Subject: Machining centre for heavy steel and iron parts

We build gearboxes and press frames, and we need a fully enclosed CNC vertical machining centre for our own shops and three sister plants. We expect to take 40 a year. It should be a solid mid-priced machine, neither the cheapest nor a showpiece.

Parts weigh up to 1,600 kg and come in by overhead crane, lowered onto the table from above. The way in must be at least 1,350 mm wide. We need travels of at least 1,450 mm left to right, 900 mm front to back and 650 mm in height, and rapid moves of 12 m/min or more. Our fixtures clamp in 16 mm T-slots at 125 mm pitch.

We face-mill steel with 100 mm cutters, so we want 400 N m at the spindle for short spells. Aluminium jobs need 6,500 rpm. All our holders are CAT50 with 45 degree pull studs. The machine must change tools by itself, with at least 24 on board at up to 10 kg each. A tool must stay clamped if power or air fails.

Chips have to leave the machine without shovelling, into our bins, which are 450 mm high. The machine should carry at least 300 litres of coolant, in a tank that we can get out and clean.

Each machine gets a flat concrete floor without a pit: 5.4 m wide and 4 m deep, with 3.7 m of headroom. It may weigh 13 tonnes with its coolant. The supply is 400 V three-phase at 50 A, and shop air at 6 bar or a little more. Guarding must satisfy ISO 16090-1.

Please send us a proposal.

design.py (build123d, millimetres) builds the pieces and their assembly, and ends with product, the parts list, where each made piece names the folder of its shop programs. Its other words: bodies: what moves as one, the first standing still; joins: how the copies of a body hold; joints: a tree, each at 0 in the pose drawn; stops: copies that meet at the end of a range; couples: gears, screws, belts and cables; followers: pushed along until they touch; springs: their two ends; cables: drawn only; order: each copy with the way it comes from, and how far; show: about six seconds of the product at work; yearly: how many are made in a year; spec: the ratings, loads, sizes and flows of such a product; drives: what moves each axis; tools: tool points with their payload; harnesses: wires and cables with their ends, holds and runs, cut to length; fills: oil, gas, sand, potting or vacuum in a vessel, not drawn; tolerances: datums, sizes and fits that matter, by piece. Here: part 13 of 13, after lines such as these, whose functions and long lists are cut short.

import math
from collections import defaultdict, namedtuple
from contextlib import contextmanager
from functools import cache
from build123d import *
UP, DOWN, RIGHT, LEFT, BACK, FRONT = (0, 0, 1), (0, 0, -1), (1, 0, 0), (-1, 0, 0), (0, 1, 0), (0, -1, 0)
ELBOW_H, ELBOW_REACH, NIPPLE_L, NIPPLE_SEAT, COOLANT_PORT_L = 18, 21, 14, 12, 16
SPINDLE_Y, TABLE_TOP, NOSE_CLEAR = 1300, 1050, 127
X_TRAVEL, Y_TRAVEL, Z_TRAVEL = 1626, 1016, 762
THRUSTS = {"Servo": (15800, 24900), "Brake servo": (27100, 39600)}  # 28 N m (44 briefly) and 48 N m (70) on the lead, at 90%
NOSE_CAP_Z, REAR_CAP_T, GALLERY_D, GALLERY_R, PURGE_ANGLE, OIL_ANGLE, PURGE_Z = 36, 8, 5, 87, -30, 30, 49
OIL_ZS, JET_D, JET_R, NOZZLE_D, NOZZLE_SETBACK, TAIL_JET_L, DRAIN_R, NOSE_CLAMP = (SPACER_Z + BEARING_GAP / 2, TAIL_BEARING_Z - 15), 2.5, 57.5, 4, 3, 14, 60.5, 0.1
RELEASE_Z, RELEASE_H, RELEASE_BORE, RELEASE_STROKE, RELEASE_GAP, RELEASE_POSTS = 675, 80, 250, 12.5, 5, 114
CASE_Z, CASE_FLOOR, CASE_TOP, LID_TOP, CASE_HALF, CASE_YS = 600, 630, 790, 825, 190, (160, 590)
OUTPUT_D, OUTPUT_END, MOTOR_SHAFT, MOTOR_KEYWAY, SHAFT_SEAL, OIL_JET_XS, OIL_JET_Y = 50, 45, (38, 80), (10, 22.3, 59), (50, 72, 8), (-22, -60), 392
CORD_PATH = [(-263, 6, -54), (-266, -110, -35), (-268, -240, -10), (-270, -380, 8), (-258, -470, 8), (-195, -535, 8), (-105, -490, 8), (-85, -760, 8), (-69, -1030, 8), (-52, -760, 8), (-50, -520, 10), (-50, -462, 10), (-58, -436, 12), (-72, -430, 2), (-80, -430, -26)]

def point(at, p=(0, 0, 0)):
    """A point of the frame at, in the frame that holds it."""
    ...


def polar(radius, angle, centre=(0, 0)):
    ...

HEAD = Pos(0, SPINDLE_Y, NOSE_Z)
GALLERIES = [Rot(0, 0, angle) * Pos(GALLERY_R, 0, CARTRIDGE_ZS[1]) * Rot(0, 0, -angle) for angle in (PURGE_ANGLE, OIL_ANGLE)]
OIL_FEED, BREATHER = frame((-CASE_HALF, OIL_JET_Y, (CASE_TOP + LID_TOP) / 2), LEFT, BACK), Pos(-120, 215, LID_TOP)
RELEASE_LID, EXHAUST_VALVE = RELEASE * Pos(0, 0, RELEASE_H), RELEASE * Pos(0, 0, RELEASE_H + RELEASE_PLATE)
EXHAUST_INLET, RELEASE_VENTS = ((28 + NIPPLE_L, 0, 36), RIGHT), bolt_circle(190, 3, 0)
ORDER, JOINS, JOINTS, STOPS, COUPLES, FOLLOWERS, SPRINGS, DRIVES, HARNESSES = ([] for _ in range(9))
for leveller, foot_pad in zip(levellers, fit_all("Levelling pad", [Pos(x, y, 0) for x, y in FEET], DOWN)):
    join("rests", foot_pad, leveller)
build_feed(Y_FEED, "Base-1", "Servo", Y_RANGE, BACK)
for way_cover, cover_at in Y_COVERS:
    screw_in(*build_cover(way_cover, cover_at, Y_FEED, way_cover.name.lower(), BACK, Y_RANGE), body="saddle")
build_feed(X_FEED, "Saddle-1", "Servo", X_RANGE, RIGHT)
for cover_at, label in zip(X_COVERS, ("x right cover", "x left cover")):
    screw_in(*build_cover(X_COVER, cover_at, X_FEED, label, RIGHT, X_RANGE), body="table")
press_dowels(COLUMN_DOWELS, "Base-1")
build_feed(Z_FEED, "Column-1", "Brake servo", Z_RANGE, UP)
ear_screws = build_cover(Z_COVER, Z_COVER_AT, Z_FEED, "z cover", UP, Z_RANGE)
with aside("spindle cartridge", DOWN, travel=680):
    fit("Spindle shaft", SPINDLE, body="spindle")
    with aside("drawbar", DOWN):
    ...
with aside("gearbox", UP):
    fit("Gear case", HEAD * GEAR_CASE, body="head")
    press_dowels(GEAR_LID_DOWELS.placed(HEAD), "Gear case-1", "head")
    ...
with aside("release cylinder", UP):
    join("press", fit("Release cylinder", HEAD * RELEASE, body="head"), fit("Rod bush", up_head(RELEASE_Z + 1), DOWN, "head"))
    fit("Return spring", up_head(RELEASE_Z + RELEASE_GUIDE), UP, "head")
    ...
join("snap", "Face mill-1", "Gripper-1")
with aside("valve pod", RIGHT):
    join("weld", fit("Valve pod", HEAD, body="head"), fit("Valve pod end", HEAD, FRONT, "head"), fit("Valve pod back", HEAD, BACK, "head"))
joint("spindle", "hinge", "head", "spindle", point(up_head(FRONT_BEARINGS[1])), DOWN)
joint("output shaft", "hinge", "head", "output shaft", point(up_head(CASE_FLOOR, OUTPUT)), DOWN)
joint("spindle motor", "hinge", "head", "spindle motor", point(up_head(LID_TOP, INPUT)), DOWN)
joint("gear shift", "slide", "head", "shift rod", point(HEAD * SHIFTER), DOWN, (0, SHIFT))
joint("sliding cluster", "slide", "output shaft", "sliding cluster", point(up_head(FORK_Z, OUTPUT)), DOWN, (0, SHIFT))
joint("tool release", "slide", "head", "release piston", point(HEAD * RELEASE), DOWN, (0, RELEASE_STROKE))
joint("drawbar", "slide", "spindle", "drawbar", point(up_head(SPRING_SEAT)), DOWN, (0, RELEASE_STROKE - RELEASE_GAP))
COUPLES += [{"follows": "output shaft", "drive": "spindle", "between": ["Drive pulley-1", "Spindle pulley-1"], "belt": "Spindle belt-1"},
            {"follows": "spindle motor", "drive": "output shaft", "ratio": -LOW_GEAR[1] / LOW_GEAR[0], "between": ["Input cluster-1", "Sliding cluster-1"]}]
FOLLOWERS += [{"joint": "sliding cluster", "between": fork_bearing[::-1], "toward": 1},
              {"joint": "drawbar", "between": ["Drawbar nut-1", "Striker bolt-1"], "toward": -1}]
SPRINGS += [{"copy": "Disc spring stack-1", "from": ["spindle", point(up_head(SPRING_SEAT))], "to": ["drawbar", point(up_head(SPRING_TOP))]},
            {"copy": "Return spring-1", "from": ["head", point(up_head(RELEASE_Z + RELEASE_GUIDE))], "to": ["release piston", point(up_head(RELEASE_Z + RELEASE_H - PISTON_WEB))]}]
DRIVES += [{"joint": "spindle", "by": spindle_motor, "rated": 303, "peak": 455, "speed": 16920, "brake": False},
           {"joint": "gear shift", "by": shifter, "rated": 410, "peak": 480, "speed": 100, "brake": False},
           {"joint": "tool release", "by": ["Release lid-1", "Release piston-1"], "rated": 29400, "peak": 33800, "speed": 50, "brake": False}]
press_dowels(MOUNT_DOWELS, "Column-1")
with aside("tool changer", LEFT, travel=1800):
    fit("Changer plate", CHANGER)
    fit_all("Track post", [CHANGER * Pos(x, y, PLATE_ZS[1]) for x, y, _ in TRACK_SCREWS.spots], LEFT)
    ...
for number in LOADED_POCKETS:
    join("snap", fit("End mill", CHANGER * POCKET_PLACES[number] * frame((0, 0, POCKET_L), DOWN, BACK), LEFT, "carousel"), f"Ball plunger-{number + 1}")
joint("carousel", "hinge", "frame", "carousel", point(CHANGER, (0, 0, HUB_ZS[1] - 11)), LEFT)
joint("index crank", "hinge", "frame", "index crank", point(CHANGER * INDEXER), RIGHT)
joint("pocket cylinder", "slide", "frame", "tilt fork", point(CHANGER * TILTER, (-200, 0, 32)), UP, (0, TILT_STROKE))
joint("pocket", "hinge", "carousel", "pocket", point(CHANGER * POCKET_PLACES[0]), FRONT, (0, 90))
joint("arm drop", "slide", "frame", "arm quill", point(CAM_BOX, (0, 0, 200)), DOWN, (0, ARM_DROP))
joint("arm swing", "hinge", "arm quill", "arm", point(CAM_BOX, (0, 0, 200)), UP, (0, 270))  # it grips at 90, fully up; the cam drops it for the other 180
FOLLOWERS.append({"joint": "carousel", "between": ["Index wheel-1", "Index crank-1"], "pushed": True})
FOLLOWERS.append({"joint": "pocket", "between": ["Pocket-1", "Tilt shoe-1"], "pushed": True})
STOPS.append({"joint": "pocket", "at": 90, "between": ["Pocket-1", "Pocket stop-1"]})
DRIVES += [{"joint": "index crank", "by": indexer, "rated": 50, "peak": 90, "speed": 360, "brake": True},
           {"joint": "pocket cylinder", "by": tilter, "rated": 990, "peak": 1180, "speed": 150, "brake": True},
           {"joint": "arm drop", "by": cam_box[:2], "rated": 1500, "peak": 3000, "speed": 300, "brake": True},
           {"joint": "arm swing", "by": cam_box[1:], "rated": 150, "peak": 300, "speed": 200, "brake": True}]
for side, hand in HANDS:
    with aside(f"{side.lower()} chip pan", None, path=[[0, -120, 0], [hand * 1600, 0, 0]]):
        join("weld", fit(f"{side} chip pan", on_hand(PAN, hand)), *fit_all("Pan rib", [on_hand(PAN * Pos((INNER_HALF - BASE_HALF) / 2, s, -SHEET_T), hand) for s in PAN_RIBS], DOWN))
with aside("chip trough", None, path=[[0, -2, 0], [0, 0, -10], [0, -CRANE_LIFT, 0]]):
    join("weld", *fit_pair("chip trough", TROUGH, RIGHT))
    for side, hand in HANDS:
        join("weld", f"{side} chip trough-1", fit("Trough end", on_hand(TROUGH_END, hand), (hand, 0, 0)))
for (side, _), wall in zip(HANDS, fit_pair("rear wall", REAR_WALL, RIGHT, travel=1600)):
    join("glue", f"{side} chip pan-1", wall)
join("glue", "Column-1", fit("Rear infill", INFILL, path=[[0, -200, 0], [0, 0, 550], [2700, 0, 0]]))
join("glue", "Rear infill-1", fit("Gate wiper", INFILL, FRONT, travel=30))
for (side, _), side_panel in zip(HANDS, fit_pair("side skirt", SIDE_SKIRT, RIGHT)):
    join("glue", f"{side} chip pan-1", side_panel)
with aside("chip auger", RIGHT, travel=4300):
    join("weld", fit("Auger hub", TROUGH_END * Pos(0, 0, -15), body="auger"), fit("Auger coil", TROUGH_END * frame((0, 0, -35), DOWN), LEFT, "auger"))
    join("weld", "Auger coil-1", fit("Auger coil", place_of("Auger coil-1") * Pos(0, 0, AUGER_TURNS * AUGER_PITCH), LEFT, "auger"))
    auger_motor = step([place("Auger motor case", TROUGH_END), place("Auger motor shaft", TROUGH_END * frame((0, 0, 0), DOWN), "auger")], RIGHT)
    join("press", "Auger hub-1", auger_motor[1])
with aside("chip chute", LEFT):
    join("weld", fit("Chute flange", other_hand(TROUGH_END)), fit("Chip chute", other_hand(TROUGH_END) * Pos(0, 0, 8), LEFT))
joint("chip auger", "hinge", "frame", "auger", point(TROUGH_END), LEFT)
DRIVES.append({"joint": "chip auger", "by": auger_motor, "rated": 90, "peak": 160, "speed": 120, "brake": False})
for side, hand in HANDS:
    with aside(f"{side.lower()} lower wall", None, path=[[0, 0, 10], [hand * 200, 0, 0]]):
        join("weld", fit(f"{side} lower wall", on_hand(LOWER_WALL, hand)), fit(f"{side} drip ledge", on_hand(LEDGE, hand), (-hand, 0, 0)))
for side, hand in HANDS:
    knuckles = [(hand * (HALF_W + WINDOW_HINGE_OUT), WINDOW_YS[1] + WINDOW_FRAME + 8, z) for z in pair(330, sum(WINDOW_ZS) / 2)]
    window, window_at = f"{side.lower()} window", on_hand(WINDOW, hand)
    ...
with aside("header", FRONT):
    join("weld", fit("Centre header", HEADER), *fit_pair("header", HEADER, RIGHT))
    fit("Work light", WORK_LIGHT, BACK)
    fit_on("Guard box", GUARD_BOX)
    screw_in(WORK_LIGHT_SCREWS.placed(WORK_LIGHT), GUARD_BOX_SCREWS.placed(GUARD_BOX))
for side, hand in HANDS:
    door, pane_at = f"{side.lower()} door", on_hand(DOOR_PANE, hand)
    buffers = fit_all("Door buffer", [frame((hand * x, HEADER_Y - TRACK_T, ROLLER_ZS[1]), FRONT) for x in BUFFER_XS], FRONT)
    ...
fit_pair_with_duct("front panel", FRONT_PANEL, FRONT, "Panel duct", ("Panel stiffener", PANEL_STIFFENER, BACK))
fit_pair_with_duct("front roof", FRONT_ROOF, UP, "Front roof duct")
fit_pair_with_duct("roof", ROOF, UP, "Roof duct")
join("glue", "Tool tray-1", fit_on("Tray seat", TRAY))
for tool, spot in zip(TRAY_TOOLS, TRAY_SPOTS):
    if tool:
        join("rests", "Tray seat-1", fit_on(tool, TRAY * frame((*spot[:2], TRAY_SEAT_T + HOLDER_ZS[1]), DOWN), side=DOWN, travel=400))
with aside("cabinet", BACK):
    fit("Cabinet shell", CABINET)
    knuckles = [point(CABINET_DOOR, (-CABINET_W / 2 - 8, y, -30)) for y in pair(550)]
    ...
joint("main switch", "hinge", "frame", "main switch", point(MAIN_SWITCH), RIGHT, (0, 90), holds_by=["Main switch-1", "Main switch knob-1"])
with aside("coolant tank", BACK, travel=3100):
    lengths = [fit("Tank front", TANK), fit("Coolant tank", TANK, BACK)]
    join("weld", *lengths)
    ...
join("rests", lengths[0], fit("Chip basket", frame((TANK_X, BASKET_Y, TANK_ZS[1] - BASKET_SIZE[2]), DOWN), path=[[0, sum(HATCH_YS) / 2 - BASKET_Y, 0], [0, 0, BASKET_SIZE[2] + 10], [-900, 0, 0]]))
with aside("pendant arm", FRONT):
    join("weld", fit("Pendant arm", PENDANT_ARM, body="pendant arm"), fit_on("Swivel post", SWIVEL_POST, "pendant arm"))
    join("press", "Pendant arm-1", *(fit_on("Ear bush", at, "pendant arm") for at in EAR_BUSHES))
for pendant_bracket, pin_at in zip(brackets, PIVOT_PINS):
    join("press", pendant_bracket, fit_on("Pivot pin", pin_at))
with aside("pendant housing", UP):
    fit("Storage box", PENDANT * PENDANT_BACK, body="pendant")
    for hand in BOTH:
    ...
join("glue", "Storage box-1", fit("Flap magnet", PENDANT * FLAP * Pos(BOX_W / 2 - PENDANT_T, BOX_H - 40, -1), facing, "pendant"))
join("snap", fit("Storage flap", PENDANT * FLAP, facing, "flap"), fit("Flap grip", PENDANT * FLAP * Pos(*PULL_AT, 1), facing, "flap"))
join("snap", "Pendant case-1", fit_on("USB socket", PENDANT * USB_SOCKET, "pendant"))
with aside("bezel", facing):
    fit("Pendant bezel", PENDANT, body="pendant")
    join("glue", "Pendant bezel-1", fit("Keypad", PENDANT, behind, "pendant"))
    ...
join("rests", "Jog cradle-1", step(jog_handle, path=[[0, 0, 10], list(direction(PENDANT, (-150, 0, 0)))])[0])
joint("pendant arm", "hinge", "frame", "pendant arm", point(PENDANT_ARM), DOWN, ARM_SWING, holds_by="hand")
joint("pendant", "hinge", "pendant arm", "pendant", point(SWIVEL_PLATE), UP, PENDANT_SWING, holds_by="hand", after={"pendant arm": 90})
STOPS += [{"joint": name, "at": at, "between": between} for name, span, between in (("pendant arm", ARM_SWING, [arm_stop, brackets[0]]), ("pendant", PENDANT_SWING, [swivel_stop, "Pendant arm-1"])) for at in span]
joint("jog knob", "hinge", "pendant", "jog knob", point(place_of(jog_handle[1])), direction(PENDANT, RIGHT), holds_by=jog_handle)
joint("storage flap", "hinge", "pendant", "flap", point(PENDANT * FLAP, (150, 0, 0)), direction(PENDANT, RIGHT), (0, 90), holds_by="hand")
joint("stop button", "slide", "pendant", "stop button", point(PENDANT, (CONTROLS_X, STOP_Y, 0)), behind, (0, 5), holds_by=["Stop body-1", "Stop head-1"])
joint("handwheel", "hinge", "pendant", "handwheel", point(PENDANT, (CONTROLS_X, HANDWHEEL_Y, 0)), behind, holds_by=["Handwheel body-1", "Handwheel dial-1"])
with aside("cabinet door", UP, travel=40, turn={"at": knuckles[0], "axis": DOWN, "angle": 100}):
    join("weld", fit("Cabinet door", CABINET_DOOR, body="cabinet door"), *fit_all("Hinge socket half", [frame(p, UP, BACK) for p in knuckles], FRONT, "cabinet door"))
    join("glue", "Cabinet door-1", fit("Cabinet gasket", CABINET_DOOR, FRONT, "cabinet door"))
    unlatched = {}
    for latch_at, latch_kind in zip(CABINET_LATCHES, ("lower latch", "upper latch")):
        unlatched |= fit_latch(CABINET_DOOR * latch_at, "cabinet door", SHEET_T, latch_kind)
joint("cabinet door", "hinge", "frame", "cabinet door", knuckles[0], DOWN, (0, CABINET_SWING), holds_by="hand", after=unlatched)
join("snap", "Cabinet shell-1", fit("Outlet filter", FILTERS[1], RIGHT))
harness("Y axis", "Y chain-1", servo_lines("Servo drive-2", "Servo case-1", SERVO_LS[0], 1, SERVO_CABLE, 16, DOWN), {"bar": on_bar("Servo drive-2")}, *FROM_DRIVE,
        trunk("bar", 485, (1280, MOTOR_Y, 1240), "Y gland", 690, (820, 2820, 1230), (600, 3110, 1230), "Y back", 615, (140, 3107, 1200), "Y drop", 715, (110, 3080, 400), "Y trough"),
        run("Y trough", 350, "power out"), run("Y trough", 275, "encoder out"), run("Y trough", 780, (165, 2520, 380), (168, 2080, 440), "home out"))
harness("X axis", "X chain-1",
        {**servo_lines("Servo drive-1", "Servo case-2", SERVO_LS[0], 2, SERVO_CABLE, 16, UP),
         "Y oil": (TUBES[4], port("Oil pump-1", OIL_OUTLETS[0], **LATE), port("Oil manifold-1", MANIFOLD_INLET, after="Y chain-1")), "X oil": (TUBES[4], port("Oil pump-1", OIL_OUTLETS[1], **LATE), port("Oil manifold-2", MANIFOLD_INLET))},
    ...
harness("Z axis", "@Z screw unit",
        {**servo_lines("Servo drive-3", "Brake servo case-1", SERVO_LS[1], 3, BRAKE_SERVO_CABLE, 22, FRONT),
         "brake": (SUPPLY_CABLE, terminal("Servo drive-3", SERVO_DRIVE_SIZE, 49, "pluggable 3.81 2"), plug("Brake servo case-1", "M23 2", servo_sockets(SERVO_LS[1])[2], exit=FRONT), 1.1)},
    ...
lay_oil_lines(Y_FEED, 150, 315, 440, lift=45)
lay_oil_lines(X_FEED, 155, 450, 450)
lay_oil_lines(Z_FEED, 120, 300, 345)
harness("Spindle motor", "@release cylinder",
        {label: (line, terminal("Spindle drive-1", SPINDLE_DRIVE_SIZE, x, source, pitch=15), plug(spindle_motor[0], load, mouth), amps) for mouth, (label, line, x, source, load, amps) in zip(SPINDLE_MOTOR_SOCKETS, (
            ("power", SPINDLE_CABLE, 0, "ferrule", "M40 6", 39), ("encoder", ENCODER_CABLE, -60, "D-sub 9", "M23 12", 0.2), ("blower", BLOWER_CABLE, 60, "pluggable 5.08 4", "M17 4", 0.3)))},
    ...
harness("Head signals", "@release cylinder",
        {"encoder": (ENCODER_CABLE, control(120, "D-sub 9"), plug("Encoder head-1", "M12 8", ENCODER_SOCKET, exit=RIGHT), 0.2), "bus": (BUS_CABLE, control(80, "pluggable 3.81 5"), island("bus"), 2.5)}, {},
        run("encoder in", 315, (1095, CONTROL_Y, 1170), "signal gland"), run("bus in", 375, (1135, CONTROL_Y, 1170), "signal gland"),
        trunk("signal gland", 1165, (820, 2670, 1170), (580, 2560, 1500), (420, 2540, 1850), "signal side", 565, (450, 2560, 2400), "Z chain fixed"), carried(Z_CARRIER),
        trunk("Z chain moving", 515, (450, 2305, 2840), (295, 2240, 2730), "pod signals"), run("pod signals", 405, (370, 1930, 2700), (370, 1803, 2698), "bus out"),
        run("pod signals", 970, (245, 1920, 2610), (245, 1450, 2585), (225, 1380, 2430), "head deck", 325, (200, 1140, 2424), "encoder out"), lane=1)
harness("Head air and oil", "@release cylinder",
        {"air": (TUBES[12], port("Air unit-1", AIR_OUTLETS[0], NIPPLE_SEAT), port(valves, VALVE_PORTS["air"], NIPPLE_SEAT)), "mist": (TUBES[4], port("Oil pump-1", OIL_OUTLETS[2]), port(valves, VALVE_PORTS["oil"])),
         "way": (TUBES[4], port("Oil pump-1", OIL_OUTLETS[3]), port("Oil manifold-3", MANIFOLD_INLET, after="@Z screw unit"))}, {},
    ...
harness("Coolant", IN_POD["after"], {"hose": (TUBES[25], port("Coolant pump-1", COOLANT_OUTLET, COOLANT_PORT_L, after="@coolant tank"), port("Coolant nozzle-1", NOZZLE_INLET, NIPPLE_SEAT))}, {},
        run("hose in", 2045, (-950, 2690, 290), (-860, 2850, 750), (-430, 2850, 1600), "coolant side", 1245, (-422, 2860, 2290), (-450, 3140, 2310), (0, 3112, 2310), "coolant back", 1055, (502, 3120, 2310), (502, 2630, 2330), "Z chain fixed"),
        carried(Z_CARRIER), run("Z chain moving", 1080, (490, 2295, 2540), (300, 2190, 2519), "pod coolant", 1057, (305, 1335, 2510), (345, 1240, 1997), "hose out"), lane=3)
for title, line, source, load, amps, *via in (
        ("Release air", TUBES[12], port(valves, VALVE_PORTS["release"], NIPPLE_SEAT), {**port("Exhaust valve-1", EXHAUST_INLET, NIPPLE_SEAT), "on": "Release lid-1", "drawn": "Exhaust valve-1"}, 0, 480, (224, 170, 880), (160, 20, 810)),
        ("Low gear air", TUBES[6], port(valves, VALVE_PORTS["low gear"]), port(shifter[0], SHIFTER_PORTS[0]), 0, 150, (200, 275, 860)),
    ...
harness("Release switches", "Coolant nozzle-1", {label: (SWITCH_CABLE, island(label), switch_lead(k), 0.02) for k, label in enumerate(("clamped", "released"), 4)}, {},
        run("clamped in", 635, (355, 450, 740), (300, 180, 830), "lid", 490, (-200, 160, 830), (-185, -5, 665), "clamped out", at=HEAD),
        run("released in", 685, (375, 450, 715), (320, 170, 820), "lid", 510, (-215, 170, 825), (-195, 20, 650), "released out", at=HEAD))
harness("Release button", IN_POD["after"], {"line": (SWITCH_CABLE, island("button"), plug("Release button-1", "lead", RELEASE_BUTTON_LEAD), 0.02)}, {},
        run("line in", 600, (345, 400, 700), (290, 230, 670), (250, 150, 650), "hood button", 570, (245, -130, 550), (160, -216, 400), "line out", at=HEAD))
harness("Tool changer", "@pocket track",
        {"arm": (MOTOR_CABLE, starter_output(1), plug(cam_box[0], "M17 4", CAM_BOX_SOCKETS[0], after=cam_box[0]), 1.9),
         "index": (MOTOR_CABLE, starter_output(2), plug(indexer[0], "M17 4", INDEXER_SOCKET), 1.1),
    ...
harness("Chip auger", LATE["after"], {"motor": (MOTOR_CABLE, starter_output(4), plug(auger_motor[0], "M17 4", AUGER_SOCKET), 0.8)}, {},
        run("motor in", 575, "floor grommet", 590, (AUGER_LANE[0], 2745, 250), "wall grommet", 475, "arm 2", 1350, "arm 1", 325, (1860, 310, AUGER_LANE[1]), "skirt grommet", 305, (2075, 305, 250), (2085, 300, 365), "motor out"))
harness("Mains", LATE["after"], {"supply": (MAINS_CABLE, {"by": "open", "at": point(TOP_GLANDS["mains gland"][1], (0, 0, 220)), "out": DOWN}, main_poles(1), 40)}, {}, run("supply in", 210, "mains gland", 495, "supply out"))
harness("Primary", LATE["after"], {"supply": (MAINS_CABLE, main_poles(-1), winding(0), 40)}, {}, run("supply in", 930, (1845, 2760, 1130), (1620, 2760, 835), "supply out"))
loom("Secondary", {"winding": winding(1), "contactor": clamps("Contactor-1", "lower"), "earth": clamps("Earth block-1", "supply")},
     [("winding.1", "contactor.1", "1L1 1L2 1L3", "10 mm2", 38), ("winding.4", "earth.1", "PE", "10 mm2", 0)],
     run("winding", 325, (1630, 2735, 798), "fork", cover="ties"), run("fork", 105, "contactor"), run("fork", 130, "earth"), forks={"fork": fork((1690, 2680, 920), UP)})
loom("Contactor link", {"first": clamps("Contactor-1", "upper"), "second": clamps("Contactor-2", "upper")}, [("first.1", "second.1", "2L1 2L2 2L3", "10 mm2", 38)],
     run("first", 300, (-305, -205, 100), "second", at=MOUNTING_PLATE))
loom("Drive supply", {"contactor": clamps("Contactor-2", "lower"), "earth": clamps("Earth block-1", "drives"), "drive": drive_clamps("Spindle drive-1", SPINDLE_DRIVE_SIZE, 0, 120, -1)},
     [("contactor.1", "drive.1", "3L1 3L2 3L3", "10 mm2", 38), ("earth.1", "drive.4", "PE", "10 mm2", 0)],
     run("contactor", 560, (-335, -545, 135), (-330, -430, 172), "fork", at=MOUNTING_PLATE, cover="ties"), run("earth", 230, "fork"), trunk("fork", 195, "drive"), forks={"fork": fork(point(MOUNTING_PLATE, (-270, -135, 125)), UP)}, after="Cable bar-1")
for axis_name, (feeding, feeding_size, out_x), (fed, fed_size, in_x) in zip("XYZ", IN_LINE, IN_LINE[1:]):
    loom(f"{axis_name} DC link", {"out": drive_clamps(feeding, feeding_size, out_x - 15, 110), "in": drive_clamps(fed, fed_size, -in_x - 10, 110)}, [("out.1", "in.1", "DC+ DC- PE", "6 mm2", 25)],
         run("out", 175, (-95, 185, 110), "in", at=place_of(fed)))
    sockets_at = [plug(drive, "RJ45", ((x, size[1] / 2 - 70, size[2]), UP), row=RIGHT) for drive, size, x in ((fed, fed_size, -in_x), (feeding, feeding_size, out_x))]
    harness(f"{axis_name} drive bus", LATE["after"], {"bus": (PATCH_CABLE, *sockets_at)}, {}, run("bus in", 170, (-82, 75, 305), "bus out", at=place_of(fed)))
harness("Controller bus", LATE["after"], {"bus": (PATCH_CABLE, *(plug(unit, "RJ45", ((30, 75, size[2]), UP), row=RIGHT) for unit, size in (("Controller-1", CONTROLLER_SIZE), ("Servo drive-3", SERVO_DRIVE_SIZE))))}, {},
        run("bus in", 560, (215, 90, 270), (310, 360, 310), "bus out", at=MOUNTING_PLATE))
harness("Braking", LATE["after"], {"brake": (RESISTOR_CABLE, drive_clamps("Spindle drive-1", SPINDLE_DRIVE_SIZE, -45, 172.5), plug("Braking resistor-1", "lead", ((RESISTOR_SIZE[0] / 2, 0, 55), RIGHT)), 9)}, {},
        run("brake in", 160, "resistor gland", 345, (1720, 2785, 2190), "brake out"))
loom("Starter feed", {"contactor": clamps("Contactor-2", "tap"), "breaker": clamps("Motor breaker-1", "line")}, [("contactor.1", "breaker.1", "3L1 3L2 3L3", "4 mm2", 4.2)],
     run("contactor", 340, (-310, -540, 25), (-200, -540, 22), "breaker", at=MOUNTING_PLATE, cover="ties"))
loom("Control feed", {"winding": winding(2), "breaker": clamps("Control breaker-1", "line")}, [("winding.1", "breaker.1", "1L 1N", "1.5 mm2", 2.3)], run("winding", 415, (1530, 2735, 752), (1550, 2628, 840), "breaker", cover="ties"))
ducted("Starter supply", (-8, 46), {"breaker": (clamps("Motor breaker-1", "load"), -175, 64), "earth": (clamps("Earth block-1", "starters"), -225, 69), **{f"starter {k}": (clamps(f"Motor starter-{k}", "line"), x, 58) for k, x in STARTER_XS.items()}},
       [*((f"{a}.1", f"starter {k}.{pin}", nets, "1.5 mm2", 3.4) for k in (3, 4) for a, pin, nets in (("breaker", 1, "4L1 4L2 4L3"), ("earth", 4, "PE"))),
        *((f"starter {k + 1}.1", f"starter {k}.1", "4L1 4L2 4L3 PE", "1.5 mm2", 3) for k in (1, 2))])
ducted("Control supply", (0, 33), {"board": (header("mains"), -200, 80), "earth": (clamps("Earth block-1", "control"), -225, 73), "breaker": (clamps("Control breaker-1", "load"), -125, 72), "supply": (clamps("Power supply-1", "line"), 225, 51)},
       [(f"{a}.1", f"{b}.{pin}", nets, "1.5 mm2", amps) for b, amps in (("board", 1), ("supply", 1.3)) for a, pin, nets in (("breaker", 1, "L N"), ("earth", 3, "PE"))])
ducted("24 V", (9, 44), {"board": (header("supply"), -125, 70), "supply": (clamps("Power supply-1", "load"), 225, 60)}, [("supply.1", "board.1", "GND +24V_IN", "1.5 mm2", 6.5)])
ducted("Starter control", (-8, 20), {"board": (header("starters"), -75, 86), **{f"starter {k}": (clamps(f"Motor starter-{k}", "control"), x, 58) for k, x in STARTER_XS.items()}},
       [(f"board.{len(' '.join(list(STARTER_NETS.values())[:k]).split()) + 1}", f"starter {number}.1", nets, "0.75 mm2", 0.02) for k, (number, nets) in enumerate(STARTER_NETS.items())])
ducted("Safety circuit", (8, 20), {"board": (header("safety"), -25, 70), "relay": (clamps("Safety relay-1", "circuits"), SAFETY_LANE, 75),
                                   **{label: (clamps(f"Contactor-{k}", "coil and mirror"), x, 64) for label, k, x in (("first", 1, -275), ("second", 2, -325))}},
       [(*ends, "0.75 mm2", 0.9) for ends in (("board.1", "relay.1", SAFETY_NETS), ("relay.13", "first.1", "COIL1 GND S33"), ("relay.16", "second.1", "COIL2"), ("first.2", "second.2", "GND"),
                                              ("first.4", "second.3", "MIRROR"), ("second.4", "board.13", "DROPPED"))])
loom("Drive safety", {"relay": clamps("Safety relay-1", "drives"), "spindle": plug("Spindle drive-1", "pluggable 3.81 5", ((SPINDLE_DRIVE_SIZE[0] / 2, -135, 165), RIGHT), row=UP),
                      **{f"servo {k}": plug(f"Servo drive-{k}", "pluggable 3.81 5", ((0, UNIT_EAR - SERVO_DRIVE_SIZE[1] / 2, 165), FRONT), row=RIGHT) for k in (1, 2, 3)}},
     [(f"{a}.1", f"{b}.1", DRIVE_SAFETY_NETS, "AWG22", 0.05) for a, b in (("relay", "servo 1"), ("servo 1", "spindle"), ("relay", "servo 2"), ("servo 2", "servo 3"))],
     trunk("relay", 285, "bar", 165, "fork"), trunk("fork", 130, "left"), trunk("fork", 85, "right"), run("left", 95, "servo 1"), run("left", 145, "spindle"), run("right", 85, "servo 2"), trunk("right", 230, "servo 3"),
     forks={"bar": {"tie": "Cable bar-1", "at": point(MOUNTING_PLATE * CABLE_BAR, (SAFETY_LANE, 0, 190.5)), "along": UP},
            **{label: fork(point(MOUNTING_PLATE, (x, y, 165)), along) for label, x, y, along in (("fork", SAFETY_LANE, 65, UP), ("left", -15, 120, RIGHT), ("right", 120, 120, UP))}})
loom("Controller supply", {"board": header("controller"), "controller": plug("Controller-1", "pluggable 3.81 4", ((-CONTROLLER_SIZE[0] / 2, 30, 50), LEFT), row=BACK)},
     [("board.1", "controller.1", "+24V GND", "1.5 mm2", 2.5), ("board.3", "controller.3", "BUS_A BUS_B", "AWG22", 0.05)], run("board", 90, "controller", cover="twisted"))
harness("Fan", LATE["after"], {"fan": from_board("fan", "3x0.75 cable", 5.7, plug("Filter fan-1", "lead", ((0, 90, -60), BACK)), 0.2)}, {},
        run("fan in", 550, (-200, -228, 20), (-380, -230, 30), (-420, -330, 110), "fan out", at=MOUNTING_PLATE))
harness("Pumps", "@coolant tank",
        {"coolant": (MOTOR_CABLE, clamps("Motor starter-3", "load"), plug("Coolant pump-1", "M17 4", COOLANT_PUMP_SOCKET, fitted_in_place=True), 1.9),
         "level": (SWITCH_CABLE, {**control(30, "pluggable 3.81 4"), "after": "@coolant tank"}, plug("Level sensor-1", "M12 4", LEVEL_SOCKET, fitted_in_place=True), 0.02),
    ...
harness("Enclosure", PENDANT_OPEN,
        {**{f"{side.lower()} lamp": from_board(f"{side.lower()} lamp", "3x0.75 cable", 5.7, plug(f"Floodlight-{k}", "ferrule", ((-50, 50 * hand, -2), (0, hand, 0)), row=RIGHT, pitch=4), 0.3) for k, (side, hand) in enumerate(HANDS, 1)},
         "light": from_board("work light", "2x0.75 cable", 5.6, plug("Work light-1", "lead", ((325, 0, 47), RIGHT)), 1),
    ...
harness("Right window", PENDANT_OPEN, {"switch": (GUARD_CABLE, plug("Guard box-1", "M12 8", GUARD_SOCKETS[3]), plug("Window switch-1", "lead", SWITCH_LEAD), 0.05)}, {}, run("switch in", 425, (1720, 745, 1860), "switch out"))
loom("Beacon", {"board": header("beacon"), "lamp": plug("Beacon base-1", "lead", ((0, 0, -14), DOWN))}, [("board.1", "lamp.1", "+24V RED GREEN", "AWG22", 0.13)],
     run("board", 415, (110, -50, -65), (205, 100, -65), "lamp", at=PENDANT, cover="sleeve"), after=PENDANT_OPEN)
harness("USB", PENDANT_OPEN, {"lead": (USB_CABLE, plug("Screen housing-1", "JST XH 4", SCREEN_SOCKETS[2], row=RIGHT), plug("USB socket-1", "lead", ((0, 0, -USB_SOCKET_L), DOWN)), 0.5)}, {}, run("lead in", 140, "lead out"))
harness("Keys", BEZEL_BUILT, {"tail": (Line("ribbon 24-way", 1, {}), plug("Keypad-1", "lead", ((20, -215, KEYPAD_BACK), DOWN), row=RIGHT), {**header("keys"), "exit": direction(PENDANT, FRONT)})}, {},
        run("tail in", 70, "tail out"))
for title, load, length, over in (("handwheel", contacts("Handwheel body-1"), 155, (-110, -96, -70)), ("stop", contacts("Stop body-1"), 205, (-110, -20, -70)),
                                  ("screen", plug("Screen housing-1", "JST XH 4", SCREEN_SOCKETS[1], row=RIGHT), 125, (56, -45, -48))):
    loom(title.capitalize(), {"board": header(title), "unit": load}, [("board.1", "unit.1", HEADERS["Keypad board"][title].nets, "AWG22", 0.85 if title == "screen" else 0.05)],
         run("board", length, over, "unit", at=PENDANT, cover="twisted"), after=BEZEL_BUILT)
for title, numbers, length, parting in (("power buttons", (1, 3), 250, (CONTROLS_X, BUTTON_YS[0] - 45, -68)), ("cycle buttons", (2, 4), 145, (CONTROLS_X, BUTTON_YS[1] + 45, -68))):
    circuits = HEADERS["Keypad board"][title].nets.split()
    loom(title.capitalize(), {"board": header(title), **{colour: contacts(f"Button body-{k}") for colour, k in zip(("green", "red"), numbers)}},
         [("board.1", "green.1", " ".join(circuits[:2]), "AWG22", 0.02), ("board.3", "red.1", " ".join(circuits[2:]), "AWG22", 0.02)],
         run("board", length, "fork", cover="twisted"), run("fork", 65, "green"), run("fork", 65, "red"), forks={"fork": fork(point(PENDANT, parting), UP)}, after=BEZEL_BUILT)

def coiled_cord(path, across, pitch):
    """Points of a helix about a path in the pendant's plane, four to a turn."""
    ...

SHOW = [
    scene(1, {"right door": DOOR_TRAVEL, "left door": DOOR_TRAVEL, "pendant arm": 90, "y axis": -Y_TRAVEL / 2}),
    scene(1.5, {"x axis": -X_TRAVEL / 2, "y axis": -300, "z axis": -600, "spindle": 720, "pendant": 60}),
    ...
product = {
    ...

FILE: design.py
    "joins": JOINS,
    "joints": JOINTS,
    "stops": STOPS,
    "couples": COUPLES,
    "followers": FOLLOWERS,
    "springs": SPRINGS,
    "tolerances": {"together": [["Column", "Base"], ["Gear case lid", "Gear case"], *(["Motor bracket", bed] for bed in ("Base", "Saddle", "Column"))]},  # aligned, then reamed for their dowels
    "drives": DRIVES,
    "tools": [{"on": "Table-1", "at": [0, SPINDLE_Y, TABLE_TOP], "payload_kg": 1814}],
    # Mains: 400 V 3-phase 40 A, through the 50 A main switch to the transformer, 4 x 10; its earth goes to the earth block, the drives, the starters and the column.
    # Drives: transformer, two contactors in series and spindle drive, 10; its DC link feeds the servo drives, 6, and the braking resistor on the cabinet's top; patch leads chain them to the controller.
    # Starters: second contactor and motor breaker, 4, then 1.5. Control: 230 V by the control breaker to the input and output board and to the 24 V 10 A supply, 1.5; the board fuses the 24 V at 8 A.
    # Spindle motor 22.4 kW, its encoder and its blower: spindle drive, 4 x 10, 8 x 0.25 and 4 x 0.75 screened, through the Z chain.
    # X and Y servos 4.4 kW, Z servo 7.5 kW: a servo drive each, 4 x 2.5 (Z 4 x 4) screened, with encoder and home switch; X through the Y chain; Z brake 24 V from its drive, 2 x 0.75.
    # Cam box 0.75 kW, carousel 0.37 kW, auger 0.25 kW, coolant pump 0.75 kW: a starter each, 4 x 1.5.
    # Input and output board: switches the starters, the door locks and the work light at 24 V, and oil pump and floodlights by 230 V relays, 3 x 0.75; it feeds the fan, the controller and the pendant.
    # Valve island on the head (release, shift, purge, oil and air): 24 V and CAN from the controller, 5 x 0.75; it serves the release button, the release and gear switches, the gear oil pump and the nozzle.
    # Spindle encoder, cam box switches, pocket valve with its switches, count and first-pocket switches, coolant level, air pressure: controller, 8 x 0.25, 5 x 0.34 and 3 x 0.34.
    # Stop button: two channels to the safety relay, which lets the drives brake, then takes their torque off and drops both contactors; the green power button resets it through their mirror contacts.
    # Door locks and window switches, by the guard box: two more channels. An open guard takes the drives' torque off and the control supply from the starters of arm, carousel and auger; the DC link stays up.
    # Enabling switch on the jog handle: two more channels. While it is held at its middle, the drives may run at safely limited speed with a guard open, for setting up.
    # Keypad board: keys, buttons, handwheel, beacon and, by the coiled cord below, the jog handle; RS-485 to the screen, which has the USB socket, and Ethernet to the controller through the pendant arm.
    "cables": [{"d": 4.5, "finish": "black rubber", "through": coiled_cord(CORD_PATH, 12, 24)}],

    "harnesses": HARNESSES,
    "fills": [{"in": "Gear case-1", "of": "mineral oil", "litres": 3.5}, {"in": "Coolant tank-1", "of": "water", "litres": 190}, {"in": "Tank front-1", "of": "water", "litres": 170}],
    "order": ORDER,
    "show": SHOW,
    "spec": {
        "grams": 11610000,  # 11250 kg dry, with 360 litres of coolant
        "size": [4900, None, 3300],
        "volts": 400,
        "watts": 22400,
        "mates": [["Spindle shaft-1", "CAT50 spindle"], ["Table-1", "T-slot 16"]],
        "work": [{"drive": name, "by": "motor", "out": name, "travel": travel, "newtons": thrust, "rated": THRUSTS[servo][1]}  # greatest thrusts, briefly
                 for name, travel, thrust, servo in (("x axis", X_TRAVEL, 15100, "Servo"), ("y axis", Y_TRAVEL, 18200, "Servo"), ("z axis", Z_TRAVEL, 24900, "Brake servo"))],
        "loads": [{"on": "Table-1", "newtons": 17800, "way": list(DOWN), "at": [0, SPINDLE_Y, TABLE_TOP]},
                  {"joint": "spindle", "newton_metres": 460}, {"in": "Release cylinder-1", "bar": 6.9}],
        "flows": [{"of": of, "bar": bar, "in": point(HEAD * inlet, (inward, 0, high)), "out": point(HEAD, out), "bore": bore} for of, bar, inlet, inward, high, out, bore in (
            ("air", 6.9, EXHAUST_VALVE, 25, EXHAUST_INLET[0][2], (0, 0, RELEASE_Z + RELEASE_H + 3), 5.5),
            ("air", 1.2, GALLERIES[0], ELBOW_REACH - 3, ELBOW_H, (*polar(55, PURGE_ANGLE), PURGE_Z), 2),
            ("air", 1.7, GALLERIES[1], ELBOW_REACH - 3, ELBOW_H, (*polar(55, OIL_ANGLE), OIL_ZS[1]), 2),
            ("oil", 2, OIL_FEED, ELBOW_REACH - 3, ELBOW_H, (OIL_JET_XS[0], OIL_JET_Y, CASE_TOP + 1), 2))],
    },
}
